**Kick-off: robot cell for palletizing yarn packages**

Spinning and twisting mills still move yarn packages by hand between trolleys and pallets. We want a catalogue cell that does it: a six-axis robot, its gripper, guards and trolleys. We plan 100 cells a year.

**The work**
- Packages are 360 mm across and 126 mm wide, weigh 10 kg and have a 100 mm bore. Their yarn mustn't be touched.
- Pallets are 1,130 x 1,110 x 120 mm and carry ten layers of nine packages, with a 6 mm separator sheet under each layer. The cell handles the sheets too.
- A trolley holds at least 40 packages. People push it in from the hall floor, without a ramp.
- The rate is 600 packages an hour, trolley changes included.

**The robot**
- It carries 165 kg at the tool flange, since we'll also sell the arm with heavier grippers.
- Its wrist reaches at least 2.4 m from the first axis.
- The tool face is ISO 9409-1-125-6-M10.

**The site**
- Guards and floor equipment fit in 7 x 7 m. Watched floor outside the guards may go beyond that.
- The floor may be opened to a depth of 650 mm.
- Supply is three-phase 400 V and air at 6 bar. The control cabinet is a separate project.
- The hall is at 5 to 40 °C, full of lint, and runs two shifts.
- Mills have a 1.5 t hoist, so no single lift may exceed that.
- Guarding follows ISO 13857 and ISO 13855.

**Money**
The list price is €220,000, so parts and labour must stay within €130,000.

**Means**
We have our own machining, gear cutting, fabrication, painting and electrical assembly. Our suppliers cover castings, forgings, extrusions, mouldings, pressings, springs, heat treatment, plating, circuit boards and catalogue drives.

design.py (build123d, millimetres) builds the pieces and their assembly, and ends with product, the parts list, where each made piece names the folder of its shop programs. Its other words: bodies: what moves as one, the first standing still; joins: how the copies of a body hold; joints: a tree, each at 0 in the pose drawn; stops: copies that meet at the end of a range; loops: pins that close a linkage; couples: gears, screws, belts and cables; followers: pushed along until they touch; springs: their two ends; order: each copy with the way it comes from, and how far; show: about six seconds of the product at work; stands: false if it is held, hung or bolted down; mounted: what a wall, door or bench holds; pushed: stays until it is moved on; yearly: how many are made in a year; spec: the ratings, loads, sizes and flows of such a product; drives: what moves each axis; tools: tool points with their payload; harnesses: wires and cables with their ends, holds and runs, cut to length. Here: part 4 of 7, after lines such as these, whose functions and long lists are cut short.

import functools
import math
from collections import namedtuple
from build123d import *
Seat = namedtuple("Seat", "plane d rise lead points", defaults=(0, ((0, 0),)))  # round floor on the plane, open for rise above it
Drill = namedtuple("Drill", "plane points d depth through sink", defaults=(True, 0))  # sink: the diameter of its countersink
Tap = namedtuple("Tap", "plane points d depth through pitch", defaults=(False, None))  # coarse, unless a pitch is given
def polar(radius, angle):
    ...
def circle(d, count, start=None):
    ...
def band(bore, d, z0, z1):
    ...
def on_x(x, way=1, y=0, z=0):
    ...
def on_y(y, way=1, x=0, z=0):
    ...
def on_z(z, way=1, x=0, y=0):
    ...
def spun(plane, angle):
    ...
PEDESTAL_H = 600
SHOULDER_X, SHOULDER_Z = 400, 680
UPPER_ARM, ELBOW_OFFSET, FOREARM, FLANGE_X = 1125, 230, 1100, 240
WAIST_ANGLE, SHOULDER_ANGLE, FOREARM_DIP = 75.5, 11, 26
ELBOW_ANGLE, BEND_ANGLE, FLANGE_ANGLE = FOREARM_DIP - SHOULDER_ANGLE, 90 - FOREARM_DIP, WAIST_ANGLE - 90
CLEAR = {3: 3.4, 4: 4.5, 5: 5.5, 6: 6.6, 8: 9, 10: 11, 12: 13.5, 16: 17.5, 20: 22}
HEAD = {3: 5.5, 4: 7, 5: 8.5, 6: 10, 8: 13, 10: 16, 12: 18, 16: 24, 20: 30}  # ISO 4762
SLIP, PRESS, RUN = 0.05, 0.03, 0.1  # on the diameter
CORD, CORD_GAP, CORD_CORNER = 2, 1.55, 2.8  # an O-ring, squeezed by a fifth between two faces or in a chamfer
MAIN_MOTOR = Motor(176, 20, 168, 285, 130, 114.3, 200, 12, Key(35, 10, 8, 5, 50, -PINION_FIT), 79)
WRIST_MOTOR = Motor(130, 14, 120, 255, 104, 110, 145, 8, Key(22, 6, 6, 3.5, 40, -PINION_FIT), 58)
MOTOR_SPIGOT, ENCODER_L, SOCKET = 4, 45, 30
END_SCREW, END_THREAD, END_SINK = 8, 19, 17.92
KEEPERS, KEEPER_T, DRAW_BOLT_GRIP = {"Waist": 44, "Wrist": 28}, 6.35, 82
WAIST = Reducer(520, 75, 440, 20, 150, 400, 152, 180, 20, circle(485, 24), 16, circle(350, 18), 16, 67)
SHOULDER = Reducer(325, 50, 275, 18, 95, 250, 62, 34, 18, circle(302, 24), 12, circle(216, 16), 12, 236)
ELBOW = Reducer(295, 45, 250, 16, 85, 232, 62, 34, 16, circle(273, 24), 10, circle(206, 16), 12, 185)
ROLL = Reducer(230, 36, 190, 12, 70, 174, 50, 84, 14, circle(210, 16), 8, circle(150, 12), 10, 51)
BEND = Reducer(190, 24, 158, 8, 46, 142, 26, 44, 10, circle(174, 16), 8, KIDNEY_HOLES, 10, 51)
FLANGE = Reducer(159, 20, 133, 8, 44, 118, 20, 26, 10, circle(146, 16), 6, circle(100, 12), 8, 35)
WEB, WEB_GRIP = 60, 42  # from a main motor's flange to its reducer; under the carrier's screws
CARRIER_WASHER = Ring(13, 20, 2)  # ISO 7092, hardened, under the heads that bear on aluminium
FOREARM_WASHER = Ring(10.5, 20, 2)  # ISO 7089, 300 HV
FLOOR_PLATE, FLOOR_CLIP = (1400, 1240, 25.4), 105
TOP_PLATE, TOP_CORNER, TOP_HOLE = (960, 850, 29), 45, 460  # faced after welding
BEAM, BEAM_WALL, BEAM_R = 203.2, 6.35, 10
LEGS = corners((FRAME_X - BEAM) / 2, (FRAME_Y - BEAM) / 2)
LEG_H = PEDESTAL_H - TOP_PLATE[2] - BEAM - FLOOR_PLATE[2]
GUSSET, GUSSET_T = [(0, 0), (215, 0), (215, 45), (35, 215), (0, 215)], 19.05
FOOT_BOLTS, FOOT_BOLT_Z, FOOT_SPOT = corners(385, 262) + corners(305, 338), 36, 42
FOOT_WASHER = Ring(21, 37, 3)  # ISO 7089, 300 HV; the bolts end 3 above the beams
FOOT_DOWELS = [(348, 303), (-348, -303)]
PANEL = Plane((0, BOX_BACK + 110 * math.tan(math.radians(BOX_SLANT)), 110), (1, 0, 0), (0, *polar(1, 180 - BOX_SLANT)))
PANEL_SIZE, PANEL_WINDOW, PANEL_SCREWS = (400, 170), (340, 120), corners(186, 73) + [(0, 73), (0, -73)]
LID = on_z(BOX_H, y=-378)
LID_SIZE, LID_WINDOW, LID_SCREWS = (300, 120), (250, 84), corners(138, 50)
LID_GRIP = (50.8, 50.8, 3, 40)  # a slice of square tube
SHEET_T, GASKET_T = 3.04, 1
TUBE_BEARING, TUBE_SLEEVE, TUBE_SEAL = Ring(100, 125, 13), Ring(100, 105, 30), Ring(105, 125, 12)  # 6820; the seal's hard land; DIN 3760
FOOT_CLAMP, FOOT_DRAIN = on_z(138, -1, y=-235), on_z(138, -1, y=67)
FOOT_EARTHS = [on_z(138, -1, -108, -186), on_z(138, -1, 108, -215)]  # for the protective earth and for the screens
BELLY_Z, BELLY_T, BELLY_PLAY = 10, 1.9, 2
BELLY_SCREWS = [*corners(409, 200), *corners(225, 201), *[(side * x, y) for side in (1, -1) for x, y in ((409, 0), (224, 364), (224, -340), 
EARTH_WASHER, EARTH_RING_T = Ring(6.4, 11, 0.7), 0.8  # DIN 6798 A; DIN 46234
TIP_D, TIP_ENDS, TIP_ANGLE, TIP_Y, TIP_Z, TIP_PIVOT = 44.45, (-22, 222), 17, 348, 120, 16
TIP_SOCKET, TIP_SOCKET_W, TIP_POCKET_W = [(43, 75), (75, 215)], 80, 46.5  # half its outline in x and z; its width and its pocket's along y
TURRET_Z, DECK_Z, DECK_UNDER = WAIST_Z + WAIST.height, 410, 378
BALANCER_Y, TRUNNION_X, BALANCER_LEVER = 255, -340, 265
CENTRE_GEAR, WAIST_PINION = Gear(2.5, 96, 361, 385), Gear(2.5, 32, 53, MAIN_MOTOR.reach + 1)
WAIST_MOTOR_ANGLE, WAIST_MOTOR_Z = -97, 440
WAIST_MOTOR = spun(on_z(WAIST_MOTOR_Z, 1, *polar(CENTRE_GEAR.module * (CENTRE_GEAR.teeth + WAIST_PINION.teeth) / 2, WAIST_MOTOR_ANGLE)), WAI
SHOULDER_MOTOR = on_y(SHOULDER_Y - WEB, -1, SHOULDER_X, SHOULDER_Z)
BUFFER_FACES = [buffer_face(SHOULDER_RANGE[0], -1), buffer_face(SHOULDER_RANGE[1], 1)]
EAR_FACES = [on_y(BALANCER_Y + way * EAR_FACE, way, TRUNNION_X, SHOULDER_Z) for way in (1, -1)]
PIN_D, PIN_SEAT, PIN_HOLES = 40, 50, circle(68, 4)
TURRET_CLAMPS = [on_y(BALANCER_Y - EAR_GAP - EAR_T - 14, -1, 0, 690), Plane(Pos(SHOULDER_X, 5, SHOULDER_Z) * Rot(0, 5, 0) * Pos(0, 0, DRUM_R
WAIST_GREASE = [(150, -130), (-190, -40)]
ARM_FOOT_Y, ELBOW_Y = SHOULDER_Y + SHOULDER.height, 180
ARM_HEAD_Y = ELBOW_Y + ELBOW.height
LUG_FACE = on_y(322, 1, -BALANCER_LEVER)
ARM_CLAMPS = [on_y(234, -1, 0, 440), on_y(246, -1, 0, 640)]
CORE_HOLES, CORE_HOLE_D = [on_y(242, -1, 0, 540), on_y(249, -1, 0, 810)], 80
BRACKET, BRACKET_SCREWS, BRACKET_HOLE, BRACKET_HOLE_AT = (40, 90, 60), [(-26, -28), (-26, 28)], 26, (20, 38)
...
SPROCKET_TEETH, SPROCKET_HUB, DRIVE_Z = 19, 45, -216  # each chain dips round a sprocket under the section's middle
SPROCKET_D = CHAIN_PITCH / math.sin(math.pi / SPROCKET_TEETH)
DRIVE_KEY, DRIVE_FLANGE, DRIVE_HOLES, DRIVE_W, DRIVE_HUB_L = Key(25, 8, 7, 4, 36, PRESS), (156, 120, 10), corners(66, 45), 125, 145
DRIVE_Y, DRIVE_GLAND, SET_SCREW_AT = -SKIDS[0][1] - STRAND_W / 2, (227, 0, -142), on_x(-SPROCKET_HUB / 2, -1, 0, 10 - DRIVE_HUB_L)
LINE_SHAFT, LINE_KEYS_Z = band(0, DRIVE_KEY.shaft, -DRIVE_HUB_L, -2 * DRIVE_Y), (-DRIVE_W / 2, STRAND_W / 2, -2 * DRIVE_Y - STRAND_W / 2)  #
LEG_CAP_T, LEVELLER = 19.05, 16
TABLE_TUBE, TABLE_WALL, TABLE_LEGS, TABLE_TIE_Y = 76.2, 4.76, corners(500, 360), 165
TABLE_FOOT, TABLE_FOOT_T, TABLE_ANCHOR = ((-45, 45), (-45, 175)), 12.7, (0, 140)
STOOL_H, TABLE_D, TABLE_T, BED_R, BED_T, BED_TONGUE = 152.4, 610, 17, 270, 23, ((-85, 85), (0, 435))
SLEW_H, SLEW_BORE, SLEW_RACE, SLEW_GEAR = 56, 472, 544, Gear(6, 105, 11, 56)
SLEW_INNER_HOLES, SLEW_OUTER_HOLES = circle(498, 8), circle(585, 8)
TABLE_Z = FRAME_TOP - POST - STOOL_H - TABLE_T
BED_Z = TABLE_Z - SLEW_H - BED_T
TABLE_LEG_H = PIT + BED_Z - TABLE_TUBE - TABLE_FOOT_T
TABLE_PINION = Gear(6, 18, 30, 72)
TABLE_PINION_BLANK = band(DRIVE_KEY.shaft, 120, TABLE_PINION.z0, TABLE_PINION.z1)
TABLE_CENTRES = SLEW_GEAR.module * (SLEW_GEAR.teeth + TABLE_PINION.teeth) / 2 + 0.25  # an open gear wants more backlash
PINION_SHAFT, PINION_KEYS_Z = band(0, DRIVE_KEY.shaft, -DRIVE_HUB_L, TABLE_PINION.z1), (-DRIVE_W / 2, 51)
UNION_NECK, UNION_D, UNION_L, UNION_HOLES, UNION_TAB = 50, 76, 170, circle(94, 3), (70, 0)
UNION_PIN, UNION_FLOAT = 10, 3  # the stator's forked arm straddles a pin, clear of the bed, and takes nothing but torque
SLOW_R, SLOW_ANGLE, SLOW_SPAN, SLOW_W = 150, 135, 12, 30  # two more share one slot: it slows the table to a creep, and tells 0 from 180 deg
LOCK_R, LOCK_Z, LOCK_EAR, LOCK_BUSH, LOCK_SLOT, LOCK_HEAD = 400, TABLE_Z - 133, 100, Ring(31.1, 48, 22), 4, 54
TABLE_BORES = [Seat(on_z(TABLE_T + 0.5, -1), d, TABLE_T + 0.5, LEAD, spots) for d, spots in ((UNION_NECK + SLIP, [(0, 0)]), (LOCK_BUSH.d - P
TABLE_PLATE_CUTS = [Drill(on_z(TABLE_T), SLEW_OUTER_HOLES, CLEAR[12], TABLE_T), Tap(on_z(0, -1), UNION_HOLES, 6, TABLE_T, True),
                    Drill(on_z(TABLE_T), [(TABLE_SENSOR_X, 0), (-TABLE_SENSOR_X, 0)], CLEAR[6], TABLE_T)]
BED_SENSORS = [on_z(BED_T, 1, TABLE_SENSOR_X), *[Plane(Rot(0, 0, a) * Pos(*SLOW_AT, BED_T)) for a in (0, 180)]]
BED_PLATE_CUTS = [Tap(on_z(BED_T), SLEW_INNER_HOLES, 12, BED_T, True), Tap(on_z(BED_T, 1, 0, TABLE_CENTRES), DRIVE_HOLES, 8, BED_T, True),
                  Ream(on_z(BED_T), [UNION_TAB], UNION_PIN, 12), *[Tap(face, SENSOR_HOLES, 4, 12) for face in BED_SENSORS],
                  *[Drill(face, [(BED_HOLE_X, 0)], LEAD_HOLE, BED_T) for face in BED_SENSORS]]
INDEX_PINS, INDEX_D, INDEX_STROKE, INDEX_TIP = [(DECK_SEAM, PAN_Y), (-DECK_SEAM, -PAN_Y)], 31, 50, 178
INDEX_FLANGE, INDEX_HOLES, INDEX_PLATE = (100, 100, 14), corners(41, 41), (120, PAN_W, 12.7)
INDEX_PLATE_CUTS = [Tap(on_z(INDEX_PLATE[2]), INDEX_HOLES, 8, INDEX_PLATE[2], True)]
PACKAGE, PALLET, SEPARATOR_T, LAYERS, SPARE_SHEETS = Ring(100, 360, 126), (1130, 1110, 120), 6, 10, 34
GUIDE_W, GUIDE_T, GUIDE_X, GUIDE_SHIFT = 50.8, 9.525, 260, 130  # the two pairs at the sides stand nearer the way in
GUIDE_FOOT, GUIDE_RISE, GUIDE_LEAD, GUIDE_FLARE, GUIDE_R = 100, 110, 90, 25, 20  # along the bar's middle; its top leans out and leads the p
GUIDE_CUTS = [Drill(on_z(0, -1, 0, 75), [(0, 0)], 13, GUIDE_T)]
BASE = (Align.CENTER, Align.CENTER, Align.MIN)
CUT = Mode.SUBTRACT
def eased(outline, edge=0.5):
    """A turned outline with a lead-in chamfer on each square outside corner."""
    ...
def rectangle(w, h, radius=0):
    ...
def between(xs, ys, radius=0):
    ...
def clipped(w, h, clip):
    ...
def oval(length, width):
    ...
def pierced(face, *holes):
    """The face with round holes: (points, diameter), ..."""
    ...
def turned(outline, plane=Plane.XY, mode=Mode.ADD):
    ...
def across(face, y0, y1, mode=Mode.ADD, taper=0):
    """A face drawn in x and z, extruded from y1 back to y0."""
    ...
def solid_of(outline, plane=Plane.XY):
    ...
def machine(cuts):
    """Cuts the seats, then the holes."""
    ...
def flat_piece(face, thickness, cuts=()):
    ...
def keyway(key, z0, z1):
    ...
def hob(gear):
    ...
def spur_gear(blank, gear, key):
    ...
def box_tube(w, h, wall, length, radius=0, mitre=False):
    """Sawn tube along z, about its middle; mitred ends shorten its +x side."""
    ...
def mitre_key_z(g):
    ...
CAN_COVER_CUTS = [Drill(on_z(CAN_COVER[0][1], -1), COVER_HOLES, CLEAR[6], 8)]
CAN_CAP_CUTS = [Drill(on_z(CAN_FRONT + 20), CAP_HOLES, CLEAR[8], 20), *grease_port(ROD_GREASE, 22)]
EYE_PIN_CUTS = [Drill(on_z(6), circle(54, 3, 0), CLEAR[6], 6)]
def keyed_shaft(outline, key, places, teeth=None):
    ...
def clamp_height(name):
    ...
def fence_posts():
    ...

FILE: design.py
def make_levelling_foot():
    with BuildPart() as piece:
        turned([(0, 0), (100, 0), (100, 6), (56, 8), (30, 20), (LEVELLER, 22), (LEVELLER, 110), (0, 110)])
        machine([Drill(on_z(8), circle(76, 2), 11, 8)])  # for M10 anchors
    return piece.part


def chain_side(side):
    """The outer (1) or the inner (-1) outline of a chain's loop."""
    end, dip = CHAIN_END + (side - 1) * CHAIN_T, SPROCKET_D + side * CHAIN_T
    middle = CHAIN_TOP - CHAIN_END / 2
    with BuildSketch() as sketch:
        with Locations((0, middle)):
            SlotCenterToCenter(CHAIN_L - CHAIN_END, end)
        with Locations((0, DRIVE_Z)):
            Circle(dip / 2)
            Rectangle(dip, middle - DRIVE_Z, align=(Align.CENTER, Align.MIN))
        fillet(sketch.vertices().sort_by_distance((0, middle, 0))[:2], (CHAIN_END - CHAIN_T - side * CHAIN_T) / 2)
    return sketch.sketch


def sprocket_room():
    turned(band(0, SPROCKET_D + 9, -4.8, 4.8), on_y(0, 1, 0, DRIVE_Z), CUT)


def make_chain_strand():
    """The chain's guide, with its idlers and the housing of its sprocket."""
    half = DRIVE_FLANGE[0] / 2
    with BuildPart() as piece:
        across(between((-SECTION_L / 2, SECTION_L / 2), (FRAME_TOP, CHAIN_TOP - 30), 12), -STRAND_W / 2, STRAND_W / 2)
        across(between((-half, half), (DRIVE_Z - 62, 0), 12), -STRAND_W / 2, STRAND_W / 2)
        across(chain_side(1), -CHAIN_W / 2, CHAIN_W / 2, CUT)
        across(chain_side(-1), -CHAIN_W / 2, CHAIN_W / 2)
        sprocket_room()
        turned(band(0, SPROCKET_HUB + RUN, -STRAND_W, STRAND_W), on_y(0, 1, 0, DRIVE_Z), CUT)
        machine([Tap(on_y(-STRAND_W / 2, -1, 0, DRIVE_Z), DRIVE_HOLES, 8, 18), Tap(on_z(FRAME_TOP, -1), [(STRAND_PAD_X, 0), (-STRAND_PAD_X, 0)], 8, 18)])
    return piece.part


def make_conveyor_chain():
    """One closed loop; its rollers aren't drawn, and its pads only on the upper run."""
    with BuildPart() as piece:
        across(chain_side(1), -CHAIN_W / 2, CHAIN_W / 2)
        across(chain_side(-1), -CHAIN_W / 2, CHAIN_W / 2, CUT)
        sprocket_room()
        with Locations((0, 0, CHAIN_TOP)):
            with GridLocations(4 * CHAIN_PITCH, 0, int((CHAIN_L - CHAIN_END) / (4 * CHAIN_PITCH)), 1):
                Box(4, CHAIN_W, 10, mode=CUT)
    return piece.part


def make_strand_sprocket():
    with BuildPart() as piece:
        with BuildSketch():
            Circle(SPROCKET_D / 2 + 2.5)
            with PolarLocations(SPROCKET_D / 2 + 5, SPROCKET_TEETH):
                SlotCenterToCenter(10, 10.3, mode=CUT)
        extrude(amount=4.6, both=True)
        turned(band(0, SPROCKET_HUB, 1 - STRAND_W / 2, STRAND_W / 2 - 1))
        turned(band(0, DRIVE_KEY.shaft + SLIP, -STRAND_W, STRAND_W), mode=CUT)
        keyway(DRIVE_KEY, -STRAND_W, STRAND_W)
    return piece.part


def drive_hub_outline(bore, play):
    d, wheel = SPROCKET_HUB + play, 80 + play
    return [(bore, -1), (d, -1), (d, play - 50), (wheel, play - 50), (wheel, -80 - play), (d, -80 - play), (d, -DRIVE_HUB_L), (bore, -DRIVE_HUB_L)]


def make_conveyor_drive():
    """Right-angle gear motor: flange on z = 0, motor along +x."""
    (w, h, t), (x, _, z) = DRIVE_FLANGE, DRIVE_GLAND
    with BuildPart() as piece:
        extrude(pierced(rectangle(w, h, 10), (DRIVE_HOLES, CLEAR[8])), -t)
        extrude(rectangle(104, h, 14), -DRIVE_W)
        turned([(0, 40), (64, 40), (64, 115), (h, 115), (h, 135), (h - 8, 135), (h - 8, 360), (h, 360), (h, 435), (h - 24, 450), (0, 450)], on_x(0, 1, 0, h / 2 - DRIVE_W))
        extrude(on_z(z - 18) * between((x, x + 110), (-42, 42), 6), 70)
        turned(drive_hub_outline(0, RUN), mode=CUT)
        turned(band(0, SPROCKET_HUB + RUN, -2, 0), mode=CUT)
    return piece.part


def make_drive_hub():
    with BuildPart() as piece:
        turned(drive_hub_outline(DRIVE_KEY.shaft + SLIP, 0))
        keyway(DRIVE_KEY, -DRIVE_HUB_L, 0)
        machine([Tap(SET_SCREW_AT, [(0, 0)], 8, 11, True)])
    return piece.part


def make_set_screw(d, length):
    with BuildPart() as piece:
        turned(eased(band(0, d, -length, 0), 1))
        with BuildSketch():
            RegularPolygon(d / 4, 6, major_radius=False)
        extrude(amount=-d / 2, mode=CUT)
    return piece.part


def make_line_shaft():
    return keyed_shaft(LINE_SHAFT, DRIVE_KEY, LINE_KEYS_Z)


def make_pinion_shaft():
    return keyed_shaft(PINION_SHAFT, DRIVE_KEY, PINION_KEYS_Z)


def make_table_pinion():
    return spur_gear(TABLE_PINION_BLANK, TABLE_PINION, DRIVE_KEY)


def table_tube(length):
    return box_tube(TABLE_TUBE, TABLE_TUBE, TABLE_WALL, length)


def make_table_foot():
    return flat_piece(pierced(between(*TABLE_FOOT, 6), ([TABLE_ANCHOR], 18)), TABLE_FOOT_T)


def make_table_leg():
    return table_tube(TABLE_LEG_H)

def make_table_rail():
    return table_tube(2 * TABLE_LEGS[0][1] + TABLE_TUBE)


def make_table_tie():
    return table_tube(2 * TABLE_LEGS[0][0] - TABLE_TUBE)


def make_table_stool():
    return box_tube(POST, STOOL_H, TABLE_WALL, 2 * RUNWAYS_Y[2])


def bed_plate_face():
    with BuildSketch() as sketch:
        Circle(BED_R)
        add(between(*BED_TONGUE, 12))
    return pierced(sketch.sketch, ([(0, 0)], UNION_D + 14), ([(0, TABLE_CENTRES)], 50))


def make_bed_plate():
    return flat_piece(bed_plate_face(), BED_T, BED_PLATE_CUTS)


def table_plate_face():
    with BuildSketch() as sketch:
        Circle(TABLE_D / 2)
        SlotCenterToCenter(2 * LOCK_R, LOCK_EAR)
        fillet(sketch.vertices().sort_by_distance((0, 0, 0))[:4], 40)
        SlotArc(Edge.make_circle(SLOW_R, start_angle=SLOW_ANGLE - SLOW_SPAN, end_angle=SLOW_ANGLE + SLOW_SPAN), SLOW_W, mode=CUT)
    return sketch.sketch


def make_table_plate():
    return flat_piece(table_plate_face(), TABLE_T, TABLE_BORES + TABLE_PLATE_CUTS)


def lock_plate_face():
    return rectangle(INDEX_PLATE[0], 2 * TABLE_TIE_Y - TABLE_TUBE)


def make_lock_plate():
    return flat_piece(lock_plate_face(), INDEX_PLATE[2], INDEX_PLATE_CUTS)


def make_lock_bush():
    bore, d, length = LOCK_BUSH
    with BuildPart() as piece:
        turned(eased([(0, 0), (d, 0), (d, TABLE_T), (LOCK_HEAD, TABLE_T), (LOCK_HEAD, length), (0, length)], 1))
        extrude(oval(bore + LOCK_SLOT, bore), length, mode=CUT)
    return piece.part


def slew_race(play):
    """Between the two rings of the slewing bearing, with its row of balls as a bead."""
    return [(SLEW_RACE - 8 + play, 20 - play), (SLEW_RACE + 8 + play, 20 - play), (SLEW_RACE + 8 + play, 36 + play), (SLEW_RACE - 8 + play, 36 + play)]


def make_slew_inner_ring():
    race, top = slew_race(0), SLEW_H - SLEW_GEAR.z0
    with BuildPart() as piece:
        turned([(SLEW_BORE, 0), (race[0][0], 0), *race, (race[0][0], top), (SLEW_BORE, top)])
        machine([Seat(on_z(top - 12), HEAD[12] + 2, 13, 0, SLEW_INNER_HOLES), Drill(on_z(top), SLEW_INNER_HOLES, CLEAR[12], top)])
    return piece.part


def make_slew_outer_ring():
    race, (module, teeth, z0, z1) = slew_race(RUN), SLEW_GEAR
    with BuildPart() as piece:
        turned([(module * (teeth + 2), z0), (race[0][0], z0), *race, (race[0][0], z1), (module * (teeth + 2), z1)])
        hob(SLEW_GEAR)
        machine([Tap(on_z(z1), SLEW_OUTER_HOLES, 12, 22)])
    return piece.part


def union_spindle(play):
    return [(40 + play, -8), (40 + play, play - 30), (56 + play, play - 30), (56 + play, -140 - play), (0, -140 - play)]


def make_union_rotor():
    """Rotary air union with slip rings; the rotor's flange hangs from z = 0."""
    with BuildPart() as piece:
        turned([(0, 50), (UNION_NECK, 50), (UNION_NECK, 0), (110, 0), (110, -8), *union_spindle(0)])
        machine([Drill(on_z(0), UNION_HOLES, CLEAR[6], 8)])
    return piece.part


def make_union_stator():
    with BuildPart() as piece:
        turned(band(0, UNION_D, -UNION_L, -16))
        extrude(on_z(UNION_FLOAT - SLEW_H) * between((0, UNION_TAB[0] + 12), (-14, 14), 4), 7)  # its torque arm
        extrude(on_z(-SLEW_H, 1, UNION_TAB[0] + 12) * oval(42, UNION_PIN + RUN), 20, mode=CUT)
        turned([(0, -8), *union_spindle(RUN)], mode=CUT)
    return piece.part


def index_plate_face():
    return rectangle(*INDEX_PLATE[:2])


def make_index_plate():
    return flat_piece(index_plate_face(), INDEX_PLATE[2], INDEX_PLATE_CUTS)


def make_index_cylinder():
    with BuildPart() as piece:
        extrude(pierced(rectangle(*INDEX_FLANGE[:2], 6), (INDEX_HOLES, CLEAR[8])), INDEX_FLANGE[2])
        extrude(clipped(66, 66, 10), 100)
        turned([(0, 6), (50, 6), (50, 18 + INDEX_STROKE), (INDEX_D + RUN, 18 + INDEX_STROKE), (INDEX_D + RUN, 100), (0, 100)], mode=CUT)
    return piece.part


def make_index_pin():
    """Raised."""
    return solid_of([(0, 6 + INDEX_STROKE), (50 - RUN, 6 + INDEX_STROKE), (50 - RUN, 18 + INDEX_STROKE), (INDEX_D, 18 + INDEX_STROKE), (INDEX_D, INDEX_TIP - 28), (14, INDEX_TIP),
                     (0, INDEX_TIP)])


def make_pallet_guide():
    middle, (out, up) = GUIDE_T / 2, polar(GUIDE_LEAD, 90 - GUIDE_FLARE)
    with BuildPart() as piece:
        with BuildLine(on_x(0, 1, middle, middle)):
            FilletPolyline((GUIDE_FOOT, 0), (0, 0), (0, GUIDE_RISE), (out, GUIDE_RISE + up), radius=GUIDE_R)
        with BuildSketch(on_y(GUIDE_FOOT + middle, 1, 0, middle)):
            Rectangle(GUIDE_W, GUIDE_T)
        sweep()
        machine(GUIDE_CUTS)
    return piece.part


# ================================================================== the work
def make_pallet():
    w, length, h = PALLET
    with BuildPart() as piece:
        with GridLocations((w - 100) / 2, 0, 3, 1):
            Box(100, length, 18, align=BASE)
        with GridLocations(0, (length - 100) / 2, 1, 3):
            Box(w, 100, h - 20, align=BASE)
        extrude(on_z(h) * rectangle(w, length), -20)
    return piece.part


def make_package():
    return solid_of(band(PACKAGE.bore, PACKAGE.d, -PACKAGE.width / 2, PACKAGE.width / 2))


def make_separator():
    return flat_piece(rectangle(*PALLET[:2]), SEPARATOR_T)


def make_package_layer():
    """A separator sheet with its nine packages."""
    with BuildPart() as piece:
        extrude(rectangle(*PALLET[:2]), SEPARATOR_T)
        with BuildSketch(on_z(SEPARATOR_T)):
            with GridLocations(PACKAGE_PITCH, PACKAGE_PITCH, 3, 3):
                Circle(PACKAGE.d / 2)
                Circle(PACKAGE.bore / 2, mode=CUT)
        extrude(amount=PACKAGE.width)
    return piece.part


def make_sheet_stack():
    with BuildPart() as piece:
        with Locations(*[(4 * (k // 3 % 2), 4 * (k // 3 % 2), k * SEPARATOR_T) for k in range(SPARE_SHEETS)]):
            Box(*PALLET[:2], SEPARATOR_T, align=BASE)
    return piece.part


# ================================================================== where each copy stands
CELL = Pos(0, 0, PIT) * Rot(0, 0, 90)  # on the hall floor; its x runs along the conveyor, its y toward it
FOOT = CELL * Pos(0, 0, PEDESTAL_H)
TURRET = FOOT * Rot(0, 0, 90 + WAIST_ANGLE)
ARM = TURRET * Pos(SHOULDER_X, 0, SHOULDER_Z) * Rot(0, SHOULDER_ANGLE, 0)
HOUSING = ARM * Pos(0, 0, UPPER_ARM) * Rot(0, ELBOW_ANGLE, 0)
TUBE = HOUSING * Pos(0, 0, ELBOW_OFFSET)
WRIST = TUBE * Pos(FOREARM, 0, 0)
HAND = WRIST * Rot(0, BEND_ANGLE, 0)
TOOL = Pos((HAND * Pos(FLANGE_X, 0, 0)).position) * Rot(0, 0, 90)
CAN = TURRET * Pos(TRUNNION_X, BALANCER_Y, SHOULDER_Z) * Rot(0, -BALANCER_TILT, 0) * on_x(0).location
FLIP = Rot(180, 0, 0)
COPIES, SCREWS = {}, {}  # piece: [(body, place), ...]; screw: (thread, length)


def at(frame, plane, z=0):
    return frame * plane.location * Pos(0, 0, z)


def point(frame, x=0, y=0, z=0):
    return [round(v, 3) for v in (frame * Pos(x, y, z)).position]


def way(frame, x=0, y=0, z=0):
    return [round(v, 6) for v in (frame * Pos(x, y, z)).position - frame.position]


def put(copies, frame=None, travel=0, x=0, y=0, z=0):
    """A step of the order: the copies come from this way, given in the frame."""
    step = {"put": [copies] if isinstance(copies, str) else copies}
    return {**step, "from": way(frame, x, y, z), "travel": travel} if travel else step


def group(name, *steps):
    return {"group": name, "steps": list(steps)}


def place(piece, body, *places):
    COPIES.setdefault(piece, []).extend((body, where) for where in places)


def screws(name, d, length, body, frame, points):
    SCREWS[name] = d, length
    place(name, body, *[frame * Pos(*spot) for spot in points])


def bearing(name, inner_body, outer_body, *places):
    place(name + " inner ring", inner_body, *places)
    place(name + " outer ring", outer_body, *places)


def in_mesh(frame, angle, centres, teeth, own_teeth):
    """The place of a spur gear that meshes with the one in this frame, at this angle round it."""
    return frame * Pos(*polar(centres, angle)) * Rot(0, 0, 180 + 180 / own_teeth + angle * (1 + teeth / own_teeth))


def motor(axis, size, body, frame, rotor):
    m = MAIN_MOTOR if size == "Main" else WRIST_MOTOR
    for part in ("stator", "brake", "encoder"):
        place(f"{size} motor {part}", body, frame)
    place(f"{size} motor rotor", f"{axis} rotor", rotor)
    place(f"{size} O-ring", body, frame * Pos(0, 0, MOTOR_SPIGOT + CORD_GAP / 2))
    screws(f"{size} motor screw", m.screw, 35 if size == "Main" else 25, body, at(frame, on_z(-m.plate, -1)), circle(m.circle, 4))


def keeper(size, body, frame):
    place(f"{size} keeper", body, frame)
    place("Keeper screw", body, frame * Pos(0, 0, KEEPER_T))


def reducer(name, r, case, carrier, drive, grip, lengths):
    """case, carrier, drive: (body, place). grip: the thickness that the carrier's screws pass."""
    for part in ("case", "seal", "O-ring"):
        place(f"{name} reducer {part}", case[0], case[1] * Pos(0, 0, {"case": 0, "seal": r.height - 14, "O-ring": -r.spigot / 2}[part]))
    place(f"{name} reducer carrier", *carrier)
    place(f"{name} reducer input", *drive)
    screws(f"{name} case screw", r.case_screw, lengths[0], case[0], case[1] * Pos(0, 0, r.flange), r.case_holes)
    screws(f"{name} carrier screw", r.out_screw, lengths[1], carrier[0], carrier[1] * Pos(0, 0, r.height + grip), r.out_holes)


def clamp(name, body, frame):
    place(name, body, frame)
    screws(name + " screw", 6, 5 * round((clamp_height(name) + 10) / 5), body, frame * Pos(0, 0, clamp_height(name)), CLAMPS[name][1])


# pedestal and foot
SILL_Z, BEAM_Z = FLOOR_PLATE[2] + BEAM / 2, PEDESTAL_H - TOP_PLATE[2] - BEAM / 2
place("Floor plate", "base", CELL)
place("Pedestal leg", "base", *[CELL * Pos(x, y, FLOOR_PLATE[2] + LEG_H / 2) for x, y in LEGS])
for kind, z in (("sill", SILL_Z), ("beam", BEAM_Z)):
    place(f"Long {kind}", "base", *[at(CELL * Rot(0, 0, a), on_x(0, 1, -LEGS[0][1], z)) for a in (0, 180)])
    place(f"Short {kind}", "base", *[at(CELL * Rot(0, 0, a), on_x(0, 1, -LEGS[0][0], z)) for a in (90, 270)])
for (x, y), angles in zip(LEGS, ((0, 90), (90, 180), (180, 270), (270, 0))):
    place("Gusset", "base", *[at(CELL * Pos(x, y, FLOOR_PLATE[2]) * Rot(0, 0, a), on_y(GUSSET_T / 2, -1, BEAM / 2)) for a in angles])
place("Top plate", "base", FOOT * Pos(0, 0, -TOP_PLATE[2]))
place("Foot", "base", FOOT)
place("Foot dowel", "base", *[FOOT * Pos(x, y, -22) for x, y in FOOT_DOWELS])
place("Foot washer", "base", *[FOOT * Pos(x, y, FOOT_BOLT_Z) for x, y in FOOT_BOLTS])
screws("Foot bolt", 20, 65, "base", FOOT * Pos(0, 0, FOOT_BOLT_Z + FOOT_WASHER.width), FOOT_BOLTS)
BELLY_AT = FOOT * Pos(0, 0, BELLY_Z - GASKET_T - BELLY_T)
place("Belly gasket", "base", BELLY_AT * Pos(0, 0, BELLY_T))
place("Belly plate", "base", BELLY_AT)
screws("Belly screw", 5, 12, "base", BELLY_AT * FLIP, [(x, -y) for x, y in BELLY_SCREWS])
place("Core plug", "base", BELLY_AT * Pos(0, FOOT_DRAIN.origin.Y) * FLIP)
place("Cable tube", "base", FOOT)
place("Tube sleeve", "base", FOOT * Pos(0, 0, CENTRE_GEAR.z1))
TIP_AT = FOOT * Pos(0, TIP_Y, TIP_Z)
place("Waist stop pin", "waist stop", TIP_AT * Rot(0, TIP_ANGLE, 0))
place("Stop pivot", "base", at(TIP_AT, on_y(-TIP_SOCKET_W / 2)))
place("Grease plug", "base", at(FOOT, FOOT_DRAIN))
for face in FOOT_EARTHS:
    place("Earth lock washer", "base", at(FOOT, face, EARTH_RING_T))  # on the wire's ring, which lies on bare iron
    screws("Earth screw", 6, 10, "base", at(FOOT, face, EARTH_RING_T + EARTH_WASHER.width), [(0, 0)])
PANEL_FRONT, BOARD_AT = at(FOOT, PANEL, GASKET_T + SHEET_T), at(FOOT, LID, GASKET_T - STANDOFF) * FLIP
place("Panel gasket", "base", at(FOOT, PANEL))
place("Connector panel", "base", at(FOOT, PANEL, GASKET_T))
screws("Panel screw", 6, 16, "base", PANEL_FRONT, PANEL_SCREWS)
place("Panel socket", "base", PANEL_FRONT * Pos(*POWER_AT))
place("Signal socket", "base", PANEL_FRONT * Pos(*SIGNAL_AT))
place("Earth bar", "base", PANEL_FRONT * Pos(*EARTH_BAR_AT, -SHEET_T) * FLIP)
screws("Socket screw", 4, 14, "base", PANEL_FRONT * Pos(0, 0, 4), SOCKET_BOLTS)
screws("Socket screw", 4, 14, "base", PANEL_FRONT, EARTH_BAR_BOLTS)
place("Socket nut", "base", *[PANEL_FRONT * Pos(*spot, -SHEET_T) * FLIP for spot in SOCKET_BOLTS])
place("Air inlet", "base", PANEL_FRONT * Pos(*AIR_AT))
place("Bus socket", "base", PANEL_FRONT * Pos(*BUS_AT))
place("Bulkhead nut", "base", *[PANEL_FRONT * Pos(*spot, -SHEET_T) * FLIP for spot in (AIR_AT, BUS_AT)])
place("Lid gasket", "base", at(FOOT, LID))
place("Foot lid", "base", at(FOOT, LID, GASKET_T))
place("Lid grip", "base", at(at(FOOT, LID, GASKET_T + SHEET_T + LID_GRIP[1] / 2), on_y(0)))
screws("Lid screw", 6, 16, "base", at(FOOT, LID, GASKET_T + SHEET_T), LID_SCREWS)
place("Standoff", "base", *[at(FOOT, LID, GASKET_T - STANDOFF) * Pos(*spot) for spot in BOARD_HOLES])
screws("Standoff screw", 3, 6, "base", at(FOOT, LID, GASKET_T + SHEET_T), BOARD_HOLES)
place("Encoder board", "base", BOARD_AT)
screws("Board screw", 3, 6, "base", BOARD_AT * Pos(0, 0, BOARD[2]), BOARD_HOLES)

# waist
WAIST_AT = on_z(TURRET_Z, -1)
WAIST_ROTOR = at(in_mesh(TURRET, WAIST_MOTOR_ANGLE, math.hypot(*tuple(WAIST_MOTOR.origin)[:2]), CENTRE_GEAR.teeth, WAIST_PINION.teeth), on_z(WAIST_MOTOR_Z, -1))
place("Turret", "turret", TURRET)
reducer("Waist", WAIST, ("turret", at(TURRET, WAIST_AT)), ("base", at(FOOT, WAIST_AT)), ("centre gear", at(TURRET, WAIST_AT)), 20, (100, 50))
place("Centre gear", "centre gear", TURRET)
bearing("Tube bearing", "base", "centre gear", FOOT * Pos(0, 0, CENTRE_GEAR.z1 - TUBE_BEARING.width))
place("Tube seal", "turret", TURRET * Pos(0, 0, DECK_Z) * FLIP)
motor("waist", "Main", "turret", at(TURRET, spun(WAIST_MOTOR, 90)) * FLIP, WAIST_ROTOR)
place("Waist pinion", "waist rotor", WAIST_ROTOR)
keeper("Waist", "waist rotor", WAIST_ROTOR * Pos(0, 0, WAIST_PINION.z1))
place("Grease nipple", "turret", *[TURRET * Pos(*spot, DECK_Z) for spot in WAIST_GREASE])
place("Stop buffer", "turret", *[at(TURRET, face) for face in BUFFER_FACES])

# shoulder and elbow
SHOULDER_AT, ELBOW_AT = at(TURRET, on_y(ARM_FOOT_Y, -1, SHOULDER_X, SHOULDER_Z)), at(HOUSING, on_y(ARM_HEAD_Y, -1))
place("Upper arm", "upper arm", ARM)
place("Stop pin", "upper arm", at(ARM, STOP_FACE))
place("Grease plug", "upper arm", *[at(ARM, port) for port, _ in ARM_GREASE])
place("Core plug", "upper arm", *[at(ARM, face) for face in CORE_HOLES])
reducer("Shoulder", SHOULDER, ("upper arm", at(ARM, on_y(ARM_FOOT_Y, -1))), ("turret", SHOULDER_AT), ("shoulder rotor", SHOULDER_AT), WEB_GRIP, (70, 60))
reducer("Elbow", ELBOW, ("upper arm", at(ARM, on_y(ARM_HEAD_Y, -1, 0, UPPER_ARM))), ("forearm", ELBOW_AT), ("elbow rotor", ELBOW_AT),
        WEB_GRIP + CARRIER_WASHER.width, (60, 60))
place("Carrier washer", "forearm", *[ELBOW_AT * Pos(*spot, ELBOW.height + WEB_GRIP) for spot in ELBOW.out_holes])
motor("shoulder", "Main", "turret", at(TURRET, spun(SHOULDER_MOTOR, 90)) * FLIP, at(TURRET, SHOULDER_MOTOR) * FLIP)
motor("elbow", "Main", "forearm", at(HOUSING, spun(ELBOW_MOTOR, 180)) * FLIP, at(HOUSING, ELBOW_MOTOR) * FLIP)
for body, rotor in COPIES["Main motor rotor"][1:]:
    screws("Draw bolt", END_SCREW, 100, body, rotor * Pos(0, 0, MAIN_MOTOR.reach + 2 + DRAW_BOLT_GRIP), [(0, 0)])
place("Input seal", "turret", at(TURRET, SHOULDER_MOTOR, -16) * FLIP)
place("Input seal", "forearm", at(HOUSING, ELBOW_MOTOR, -16) * FLIP)
place("Elbow housing", "forearm", HOUSING)
place("Stop buffer", "forearm", *[at(HOUSING, face) for face in ELBOW_BUFFERS])
place("Grease plug", "forearm", at(HOUSING, TOP_PADS[1]))
for body, frame in (("upper arm", at(ARM, ARM_BRACKET)), ("forearm", at(HOUSING, ELBOW_BRACKET))):
    place("Dress bracket", body, frame)
    screws("Bracket screw", 8, 12, body, frame * Pos(0, 0, SHEET_T), BRACKET_SCREWS)

# balancer
SIDES = [at(CAN, on_x(0, side)) for side in (1, -1)]
EYE = at(CAN, Plane((0, 0, EYE_Z), (0, 0, 1), (1, 0, 0)))
for piece in ("Balancer can", "Can ring", "Can end", "Can cover", "Can cap", "Rod bush"):
    place(piece, "balancer", CAN)
place("Trunnion", "balancer", *SIDES)
place("Trunnion bush", "balancer", *SIDES)
place("Lifting boss", "balancer", *[at(CAN, on_y(0, 1, 0, z)) for z in LIFTING_AT])
screws("Cap screw", 8, 40, "balancer", at(CAN, CAN_CAP_CUTS[0].plane), CAP_HOLES)
screws("Can cover screw", 6, 20, "balancer", at(CAN, CAN_COVER_CUTS[0].plane), COVER_HOLES)
place("Rod wiper", "balancer", CAN * Pos(0, 0, ROD_BUSH_END - ROD_WIPER.width))
for kind, (back, _) in SPRING_SEATS.items():
    place(f"{kind.title()} spring", "balancer", CAN * Pos(0, 0, back))
place("Balancer rod", "balancer rod", CAN)
place("Spring plate", "balancer rod", CAN)
place("Guide band", "balancer rod", CAN * Pos(0, 0, GUIDE_BAND_Z))
place("Rod nut", "balancer rod", at(CAN, on_z(PISTON[0][1], -1)))
place("Rod eye", "balancer rod", EYE)
place("Eye bush", "balancer rod", EYE)
place("Eye set screw", "balancer rod", *[at(EYE, on_z(0, side, EYE_LOCK_X), ROD_NECK / 2 + 12) for side in (1, -1)])
place("Eye pin", "upper arm", at(ARM, LUG_FACE))
screws("Eye pin screw", 6, 16, "upper arm", at(ARM, LUG_FACE, 6), EYE_PIN_CUTS[0].points)
for face in EAR_FACES:
    place("Trunnion pin", "turret", at(TURRET, face))
    screws("Trunnion screw", 8, 25, "turret", at(TURRET, face, 10), PIN_HOLES)

# forearm and its three shafts
LINE = at(TUBE, on_x(0))
place("Forearm", "forearm", TUBE)
place("Forearm O-ring", "forearm", LINE * Pos(0, 0, FOREARM_X - 0.4 * CORD))
place("Forearm washer", "forearm", *[LINE * Pos(*spot, FOREARM_SCREW_FACE[1]) for spot in FOREARM_HOLES])
screws("Forearm screw", 10, 45, "forearm", LINE * Pos(0, 0, FOREARM_SCREW_FACE[1] + FOREARM_WASHER.width), FOREARM_HOLES)

for axis, sockets in (("roll", -90), ("bend", -90), ("flange", 180)):
    rotor = in_mesh(LINE, WRIST_MOTOR_ANGLES[axis], WRIST_CENTRES, WRIST_WHEEL.teeth, WRIST_PINION_TEETH) * Pos(0, 0, GEARBOX_X[0])
    motor(axis, "Wrist", "forearm", at(HOUSING, spun(WRIST_MOTORS[axis], sockets)) * FLIP, rotor)
    place(f"{axis.title()} pinion", f"{axis} rotor", rotor)
    keeper("Wrist", f"{axis} rotor", rotor * Pos(0, 0, PINION_END))
    place(f"{axis.title()} wheel", f"{axis} shaft", LINE * Pos(0, 0, WHEEL_X[axis]))
    place(f"{axis.title()} shaft", f"{axis} shaft", LINE)
    key = SHAFT_KEYS[axis]
    place("Small key" if axis == "flange" else "Key", f"{axis} shaft", *[LINE * Pos(key.shaft / 2 - key.sunk, 0, x) for x in KEYS_X[axis]])
bearing("Outer bearing", "roll shaft", "forearm", *[LINE * Pos(0, 0, x) for x in OUTER_BEARINGS_X])
place("Outer sleeve", "roll shaft", at(LINE, on_z(OUTER_BEARINGS_X[0], -1)))
place("Outer seal", "forearm", at(LINE, on_z(OUTER_SEALS_X[0] + OUTER_SEAL.width, -1)), at(LINE, on_z(OUTER_SEALS_X[1])))
for name, inner, outer, x, seal in (("Middle", "bend", "roll", MIDDLE_BEARING_X, MIDDLE_SEAL), ("Inner", "flange", "bend", INNER_BEARING_X, INNER_SEAL)):
    bearing(f"{name} bearing", f"{inner} shaft", f"{outer} shaft", LINE * Pos(0, 0, x))
    place(f"{name} sleeve", f"{inner} shaft", at(LINE, on_z(x, -1)))
    place(f"{name} seal", f"{outer} shaft", at(LINE, on_z(WHEEL_X[outer] + seal.width, -1)))
    place(f"{inner.title()} coupling", f"{inner} shaft", LINE * Pos(0, 0, SHAFT_END[inner] - SPLINE_L - SPLINE_NECK))
ROLL_AT = LINE * Pos(0, 0, ROLL_X)
reducer("Roll", ROLL, ("forearm", ROLL_AT), ("wrist", ROLL_AT), ("roll shaft", ROLL_AT), NECK_SCREW_FACE[1] - WRIST_BACK, (50, 80))

# wrist
NECK = at(WRIST, on_x(0))
BEND_INPUT = at(WRIST, spun(on_y(0), 180 / BIG_MITRE.teeth))
CROSS_PHASE = 180 / SMALL_MITRE.teeth
FIRST_CROSS = at(WRIST, spun(on_y(0, -1), CROSS_PHASE))
SECOND_CROSS = in_mesh(FIRST_CROSS, -BEND_ANGLE - CROSS_PHASE, CROSS_X, CROSS_GEAR.teeth, CROSS_GEAR.teeth)
FLANGE_INPUT = at(HAND, spun(on_x(CROSS_X), BEND_ANGLE + 2 * CROSS_PHASE - 180 / CROSS_GEAR.teeth))
place("Wrist body", "wrist", WRIST)
place("Neck cartridge", "wrist", NECK)
STUB = NECK * FLIP
for axis, gear, key, shim, g in (("bend", "Mitre pinion", "Key", "Big shim", BIG_MITRE), ("flange", "Small mitre", "Small key", "Small shim", SMALL_MITRE)):
    place(f"{axis.title()} stub", f"{axis} shaft", STUB)
    place(gear, f"{axis} shaft", STUB)
    place(key, f"{axis} shaft", STUB * Pos(g.key.shaft / 2 - g.key.sunk, 0, STUB_KEYS_Z[axis]))
    place(shim, f"{axis} shaft", STUB * Pos(0, 0, g.back))
bearing("Neck bearing", "bend shaft", "wrist", *[STUB * Pos(0, 0, z) for z in NECK_BEARINGS_Z])
place("Middle sleeve", "bend shaft", STUB * Pos(0, 0, NECK_BEARINGS_Z[1] + NECK_BEARING.width))
place("Neck seal", "wrist", STUB * Pos(0, 0, NECK_SEAL_Z))
bearing("Nose bearing", "flange shaft", "bend shaft", STUB * Pos(0, 0, NOSE_Z))
bearing("Inner bearing", "flange shaft", "bend shaft", STUB * Pos(0, 0, STUB_BEARING_Z))
place("Inner sleeve", "flange shaft", STUB * Pos(0, 0, STUB_BEARING_Z + INNER_BEARING.width))
place("Inner seal", "bend shaft", STUB * Pos(0, 0, STUB_END["bend"] - INNER_SEAL.width))
place("Mitre wheel", "bend input", BEND_INPUT)
place("Big shim", "bend input", BEND_INPUT * Pos(0, 0, MITRE_WHEEL.back))
for frame, shaft, host in ((FIRST_CROSS, "first cross shaft", "wrist"), (SECOND_CROSS, "second cross shaft", "hand")):
    place("Cross cartridge", host, frame)
    for piece in ("Cross shaft", "Small mitre", "Cross gear"):
        place(piece, shaft, frame)
    place("Small key", shaft, *[frame * Pos(SMALL_MITRE.key.shaft / 2 - SMALL_MITRE.key.sunk, 0, z) for z in CROSS_KEYS_Z])
    place("Small shim", shaft, frame * Pos(0, 0, SMALL_MITRE.back))
    bearing("Cross bearing", shaft, host, *[frame * Pos(0, 0, z) for z in CROSS_BEARINGS_Z])
place("Small mitre", "flange input", FLANGE_INPUT)
place("Small shim", "flange input", FLANGE_INPUT * Pos(0, 0, SMALL_MITRE.back))
for piece, body, frame, g in (("Input key", "bend input", BEND_INPUT, MITRE_WHEEL), ("Small key", "flange input", FLANGE_INPUT, SMALL_MITRE)):
    place(piece, body, frame * Pos(g.key.shaft / 2 - g.key.sunk, 0, mitre_key_z(g)))
reducer("Bend", BEND, ("wrist", at(WRIST, on_y(BEND_Y))), ("hand", at(HAND, on_y(BEND_Y))), ("bend input", BEND_INPUT * Pos(0, 0, BEND_Y)), CHEEK_GRIP - 5, (40, 30))
place("Wrist housing", "hand", HAND)
bearing("Side bearing", "wrist", "hand", at(WRIST, on_y(-CASE_FLOOR)))
place("Side sleeve", "wrist", at(WRIST, on_y(SPIGOT_ROOT, -1)))
place("Side seal", "hand", at(HAND, on_y(SEAL_FLOOR, -1)))
CHEEK_AT, COVER_AT = at(HAND, on_y(CHEEK_Y0)), at(HAND, on_y(-CASE_RIM - GASKET_T, -1))
place("Wrist cheek", "hand", CHEEK_AT)
place("Cheek dowel", "hand", *[CHEEK_AT * Pos(*spot, -18) for spot in CHEEK_DOWELS])
place("Carrier washer", "hand", *[CHEEK_AT * Pos(*spot, CHEEK_GRIP - CARRIER_WASHER.width) for spot in CHEEK_SCREWS])
screws("Cheek screw", 12, 35, "hand", CHEEK_AT * Pos(0, 0, CHEEK_GRIP), CHEEK_SCREWS)
place("Cover gasket", "hand", COVER_AT * Pos(0, 0, -GASKET_T))
place("Gear cover", "hand", COVER_AT)
screws("Gear cover screw", 6, 20, "hand", COVER_AT * Pos(0, 0, 9), COVER_SCREWS)
place("Grease nipple", "forearm", at(HOUSING, GREASE_BOSS), at(TUBE, ROLL_GREASE, 0.5))
place("Grease nipple", "hand", CHEEK_AT * Pos(0, 0, CHEEK_T - 2), COVER_AT * Pos(*COVER_GREASE[0], COVER_T), at(HAND, FLANGE_GREASE[0]))
place("Grease plug", "forearm", at(TUBE, ROLL_DRAIN))
place("Grease plug", "wrist", at(WRIST, BEND_DRAIN))
place("Grease plug", "hand", COVER_AT * Pos(*COVER_GREASE[1], COVER_T), at(HAND, FLANGE_GREASE[1]))
place("Grease nipple", "turret", *[at(TURRET, face, 10) for face in EAR_FACES])
place("Grease nipple", "upper arm", at(ARM, LUG_FACE, 6))
place("Grease nipple", "balancer", at(CAN, ROD_GREASE))
reducer("Flange", FLANGE, ("hand", at(HAND, on_x(FLANGE_CASE_X))), ("tool", at(TOOL, on_z(FLANGE_X - FLANGE_CASE_X, -1))),
        ("flange input", FLANGE_INPUT * Pos(0, 0, FLANGE_CASE_X - CROSS_X)), 9, (30, 20))
place("Tool flange", "tool", TOOL * FLIP)

# gripper
UNDER = TOOL * Pos(0, 0, PLATE_Z)
place("Adapter", "tool", TOOL)
place("Dowel", "tool", TOOL * Pos(*TOOL_DOWEL[0], -15))
screws("Adapter screw", 10, 30, "tool", at(TOOL, on_z(-ADAPTER_FLANGE, -1)), TOOL_HOLES)
place("Gripper plate", "tool", UNDER)
screws("Plate screw", 10, 35, "tool", UNDER * FLIP, PLATE_HOLES)
place("Chuck spacer", "tool", UNDER * Pos(0, 0, -CHUCK_DROP))
HALVES = {"slide 1": UNDER * Rot(0, 0, 180), "slide 2": UNDER}
for body, half in HALVES.items():
    plate, barrel = half * Pos(0, PACKAGE_PITCH, -CHUCK_DROP), at(half, on_y(SPREADER_Y, -1, 0, SPREADER_Z))
    for spot, (x, y) in zip(TRACKS, CARRIAGES):
        place("Guide rail", "tool", half * Pos(*spot) * FLIP)
        screws("Rail screw", 3, 10, "tool", half * Pos(*spot, -TRACK_GRIP) * FLIP, TRACK_HOLES)
        place("Guide carriage", body, half * Pos(x, PACKAGE_PITCH + y) * FLIP)
    place("Chuck slide", body, plate)
    screws("Carriage screw", 3, 16, body, at(plate, SLIDE_CUTS[0].plane), SLIDE_CUTS[0].points)
    place("Spreader bracket", "tool", at(half, Plane((-ANGLE_L / 2, SPREADER_Y + ANGLE_WALL, 0), (0, -1, 0), (1, 0, 0))))
    screws("Spreader screw", 6, 16, "tool", half * Pos(0, SPREADER_Y + ANGLE_WALL, -ANGLE_WALL) * FLIP, ANGLE_SCREWS)
    place("Spreader barrel", "tool", barrel)
    place("Cylinder nut", "tool", barrel * Pos(0, 0, -ANGLE_WALL) * FLIP)
    place("Spreader rod", body, barrel * Pos(0, 0, END_CAP + SPREAD))
    place("Jam nut", body, at(plate, SLIDE_CUTS[3].plane))
for k, body in enumerate(("slide 1", "tool", "slide 2"), 1):
    chuck = UNDER * Pos(0, (k - 2) * PACKAGE_PITCH, -CHUCK_DROP)
    place("Chuck body", body, chuck)
    name, length = ("Chuck screw", 55) if body in HALVES else ("Spacer screw", 90)
    screws(name, 6, length, body, at(chuck, on_z(-CHUCK_GRIP, -1)), [(x, -y) for x, y in CHUCK_HOLES])
    place("Chuck pusher", f"pusher {k}", chuck)
    place("Push ring", f"pusher {k}", chuck * Pos(0, 0, PUSH_Z - PUSH_RING_T))
    place("Washer", f"pusher {k}", at(chuck, on_z(PUSH_Z - PUSH_RING_T, -1)))
    screws("Push ring screw", 6, 16, f"pusher {k}", at(chuck, on_z(PUSH_Z - PUSH_RING_T, -1), WASHER.width), [(0, 0)])
    for letter, angle in zip("abc", JAW_ANGLES):
        finger = chuck * Rot(0, 0, angle) * Pos(JAW_R, 0, -CHUCK_H - JAW_DROP)
        place("Chuck jaw", f"jaw {k}{letter}", chuck * Rot(0, 0, angle) * Pos(0, 0, -CHUCK_H))
        place("Finger", f"jaw {k}{letter}", finger)
        place("Finger pad", f"jaw {k}{letter}", finger * Pos(0, 0, -28 - PAD_L))
for y in (CUPS[0][1], CUPS[2][1]):
    place("Cup bar", "tool", UNDER * Pos(0, y, -CUP_BAR[2]))
    screws("Bar screw", 6, 20, "tool", UNDER * Pos(0, y, -CUP_BAR[2]) * FLIP, BAR_HOLES)
for k, (x, y) in enumerate(CUPS, 1):
    cylinder = UNDER * Pos(x, y) * Rot(0, 0, 90 if y > 0 else -90)
    place("Cylinder barrel", "tool", cylinder)
    place("Cylinder nut", "tool", cylinder * Pos(0, 0, -CUP_BAR[2]) * FLIP)
    place("Cylinder rod", f"cup {k}", cylinder * Pos(0, 0, END_CAP))
    holder = cylinder * Pos(0, 0, AIR_ROD_IN - AIR_ROD_OUT - CUP_STROKE)
    place("Jam nut", f"cup {k}", holder)
    place("Cup holder", f"cup {k}", holder)
    place("Suction cup", f"cup {k}", holder * Pos(0, 0, -HOLDER_L))
place("Valve terminal", "tool", UNDER * Pos(VALVES_X, 0))
screws("Valve screw", 6, 20, "tool", UNDER * Pos(VALVES_X, 0, -10) * FLIP, VALVE_HOLES)
for spot in SENSORS:
    place("Package sensor", "tool", UNDER * Pos(*spot))
    screws("Sensor screw", 4, 16, "tool", UNDER * Pos(*spot, -6) * FLIP, SENSOR_HOLES)

# cable clamps, from the foot to the gripper
clamp("Waist clamp", "base", at(FOOT, FOOT_CLAMP))
clamp("Waist clamp", "turret", at(TURRET, TURRET_CLAMPS[0]))
clamp("Arm clamp", "turret", at(TURRET, TURRET_CLAMPS[1]))
for face in ARM_CLAMPS:
    clamp("Arm clamp", "upper arm", at(ARM, face))
clamp("Arm clamp", "forearm", at(HOUSING, ELBOW_CLAMP))
clamp("Tool clamp", "forearm", at(TUBE, FOREARM_PADS[0]))
clamp("Tool clamp", "hand", at(COVER_AT, COVER_CLAMP))
clamp("Tool clamp", "tool", at(UNDER, PLATE_CLAMP))

# the cell: each step is a set of like copies, with the way they come from and what each is welded to or rests on
CELL_STEPS, CELL_JOINS, SENSOR_SEATS = [], [], {}


def stand(piece, places, body="base"):
    first = len(COPIES.get(piece, []))
    place(piece, body, *places)
    return [f"{piece}-{first + k + 1}" for k in range(len(places))]


def erect(piece, places, how=None, onto=None, come=(0, 0, 1), travel=60, body="base", unit=()):
    """unit: the other parts of a bought unit, which come with it."""
    names = stand(piece, places, body)
    CELL_STEPS.append(put([*names, *unit], CELL, travel, *come))
    if how:
        CELL_JOINS.extend([name, other, how] for name, others in zip(names, onto, strict=True) for other in ([others] if isinstance(others, str) else others))
    return names


def fasten(screw, d, length, places, body="base"):
    SCREWS[screw] = d, length
    CELL_STEPS.append(put(stand(screw, places, body), places[0], length + 5, z=1))


def built_aside(name, start, come=(0, 0, 1), travel=100):
    """The steps from start on make a group, which is then brought in whole."""
    CELL_STEPS[start:] = [group(name, *CELL_STEPS[start:]), put("@" + name, CELL, travel, *come)]


def keys_on(shaft, places, body):
    CELL_STEPS.append(put(stand("Drive key", [shaft * Pos(DRIVE_KEY.shaft / 2 - DRIVE_KEY.sunk, 0, z) for z in places], body), shaft, 10, x=1))


def gear_motor(flange, shaft, body, shaft_body):
    """It slides onto the keyed shaft, and its flange is screwed down."""
    CELL_STEPS.append(put(stand("Conveyor drive", [flange], body) + stand("Drive hub", [shaft], shaft_body), flange, DRIVE_HUB_L + 5, z=-1))
    fasten("Drive screw", 8, 25, [at(flange, on_z(-DRIVE_FLANGE[2], -1, *spot)) for spot in DRIVE_HOLES], body)
    screw = at(shaft, SET_SCREW_AT, (DRIVE_KEY.shaft - SPROCKET_HUB) / 2 + 10)
    CELL_STEPS.append(put(stand("Set screw", [screw], shaft_body), screw, 15, z=1))


def position_sensors(signals, seats, body="base"):
    """Each stands on its seat and looks up."""
    SENSOR_SEATS.update(zip(signals, zip(erect("Position sensor", [seat * FLIP for seat in seats], body=body), seats)))
    fasten("Position sensor screw", 4, 12, [seat * Pos(u, v, 6) for seat in seats for u, v in SENSOR_HOLES], body)


def pin_cylinder(seat, body, pin):
    erect("Index cylinder", [seat], body=body, unit=stand("Index pin", [seat], pin))
    fasten("Index screw", 8, 25, [seat * Pos(*p, INDEX_FLANGE[2]) for p in INDEX_HOLES], body)


BELOW = (0, 0, -1)
POSTS, HANG = sorted(fence_posts(), key=lambda p: (p[1] == REAR_Y, p == PIT_POST)), math.sqrt(PACKAGE.bore ** 2 - PEG_T ** 2) / 2

# the turntable's base, with its slewing bearing and drive
MIDDLE, start = CELL * Pos(0, LINE_Y), len(CELL_STEPS)

BED, SLEW, TABLE = (MIDDLE * Pos(0, 0, z) for z in (BED_Z, TABLE_Z - SLEW_H, TABLE_Z))
PINION_AT = in_mesh(BED, 90, TABLE_CENTRES, SLEW_GEAR.teeth, TABLE_PINION.teeth)
LOCK_AT = MIDDLE * Pos(LOCK_R, 0, LOCK_Z)
feet = erect("Table foot", [MIDDLE * Pos(x, y, -PIT) * Rot(0, 0, 180 * (y < 0)) for x, y in TABLE_LEGS])
legs = erect("Table leg", [BED * Pos(*p, -TABLE_TUBE - TABLE_LEG_H / 2) for p in TABLE_LEGS], "weld", feet)
rails = erect("Table rail", [at(BED, on_y(0, 1, x, -TABLE_TUBE / 2)) for x, _ in TABLE_LEGS[:2]], "weld", [legs[::3], legs[1:3]])
ties = erect("Table tie", [at(BED, on_x(0, 1, y, -TABLE_TUBE / 2)) for y in (TABLE_TIE_Y, -TABLE_TIE_Y)], "weld", [rails] * 2, travel=100)
bed = erect("Bed plate", [BED], "weld", [ties])
erect("Lock plate", [LOCK_AT * Pos(0, 0, -INDEX_PLATE[2])], "weld", [ties], travel=100)
erect("Dowel", [SLEW * Pos(*UNION_TAB, -12)], "press", bed)
erect("Slew inner ring", [SLEW], unit=stand("Slew outer ring", [SLEW], "turntable"))
fasten("Bed screw", 12, 55, [SLEW * Pos(*p, SLEW_H - SLEW_GEAR.z0 - 12) for p in SLEW_INNER_HOLES])
bench, shaft = len(CELL_STEPS), erect("Pinion shaft", [PINION_AT], body="table pinion")
keys_on(PINION_AT, PINION_KEYS_Z, "table pinion")
erect("Table pinion", [PINION_AT], "press", shaft, body="table pinion")
built_aside("table pinion", bench, travel=240)
gear_motor(BED * Pos(0, TABLE_CENTRES), PINION_AT, "base", "table pinion")
position_sensors(("TURNED", "NEAR_0", "NEAR_180"), [at(BED, face) for face in BED_SENSORS])
pin_cylinder(LOCK_AT, "base", "lock pin")
built_aside("table base", start)
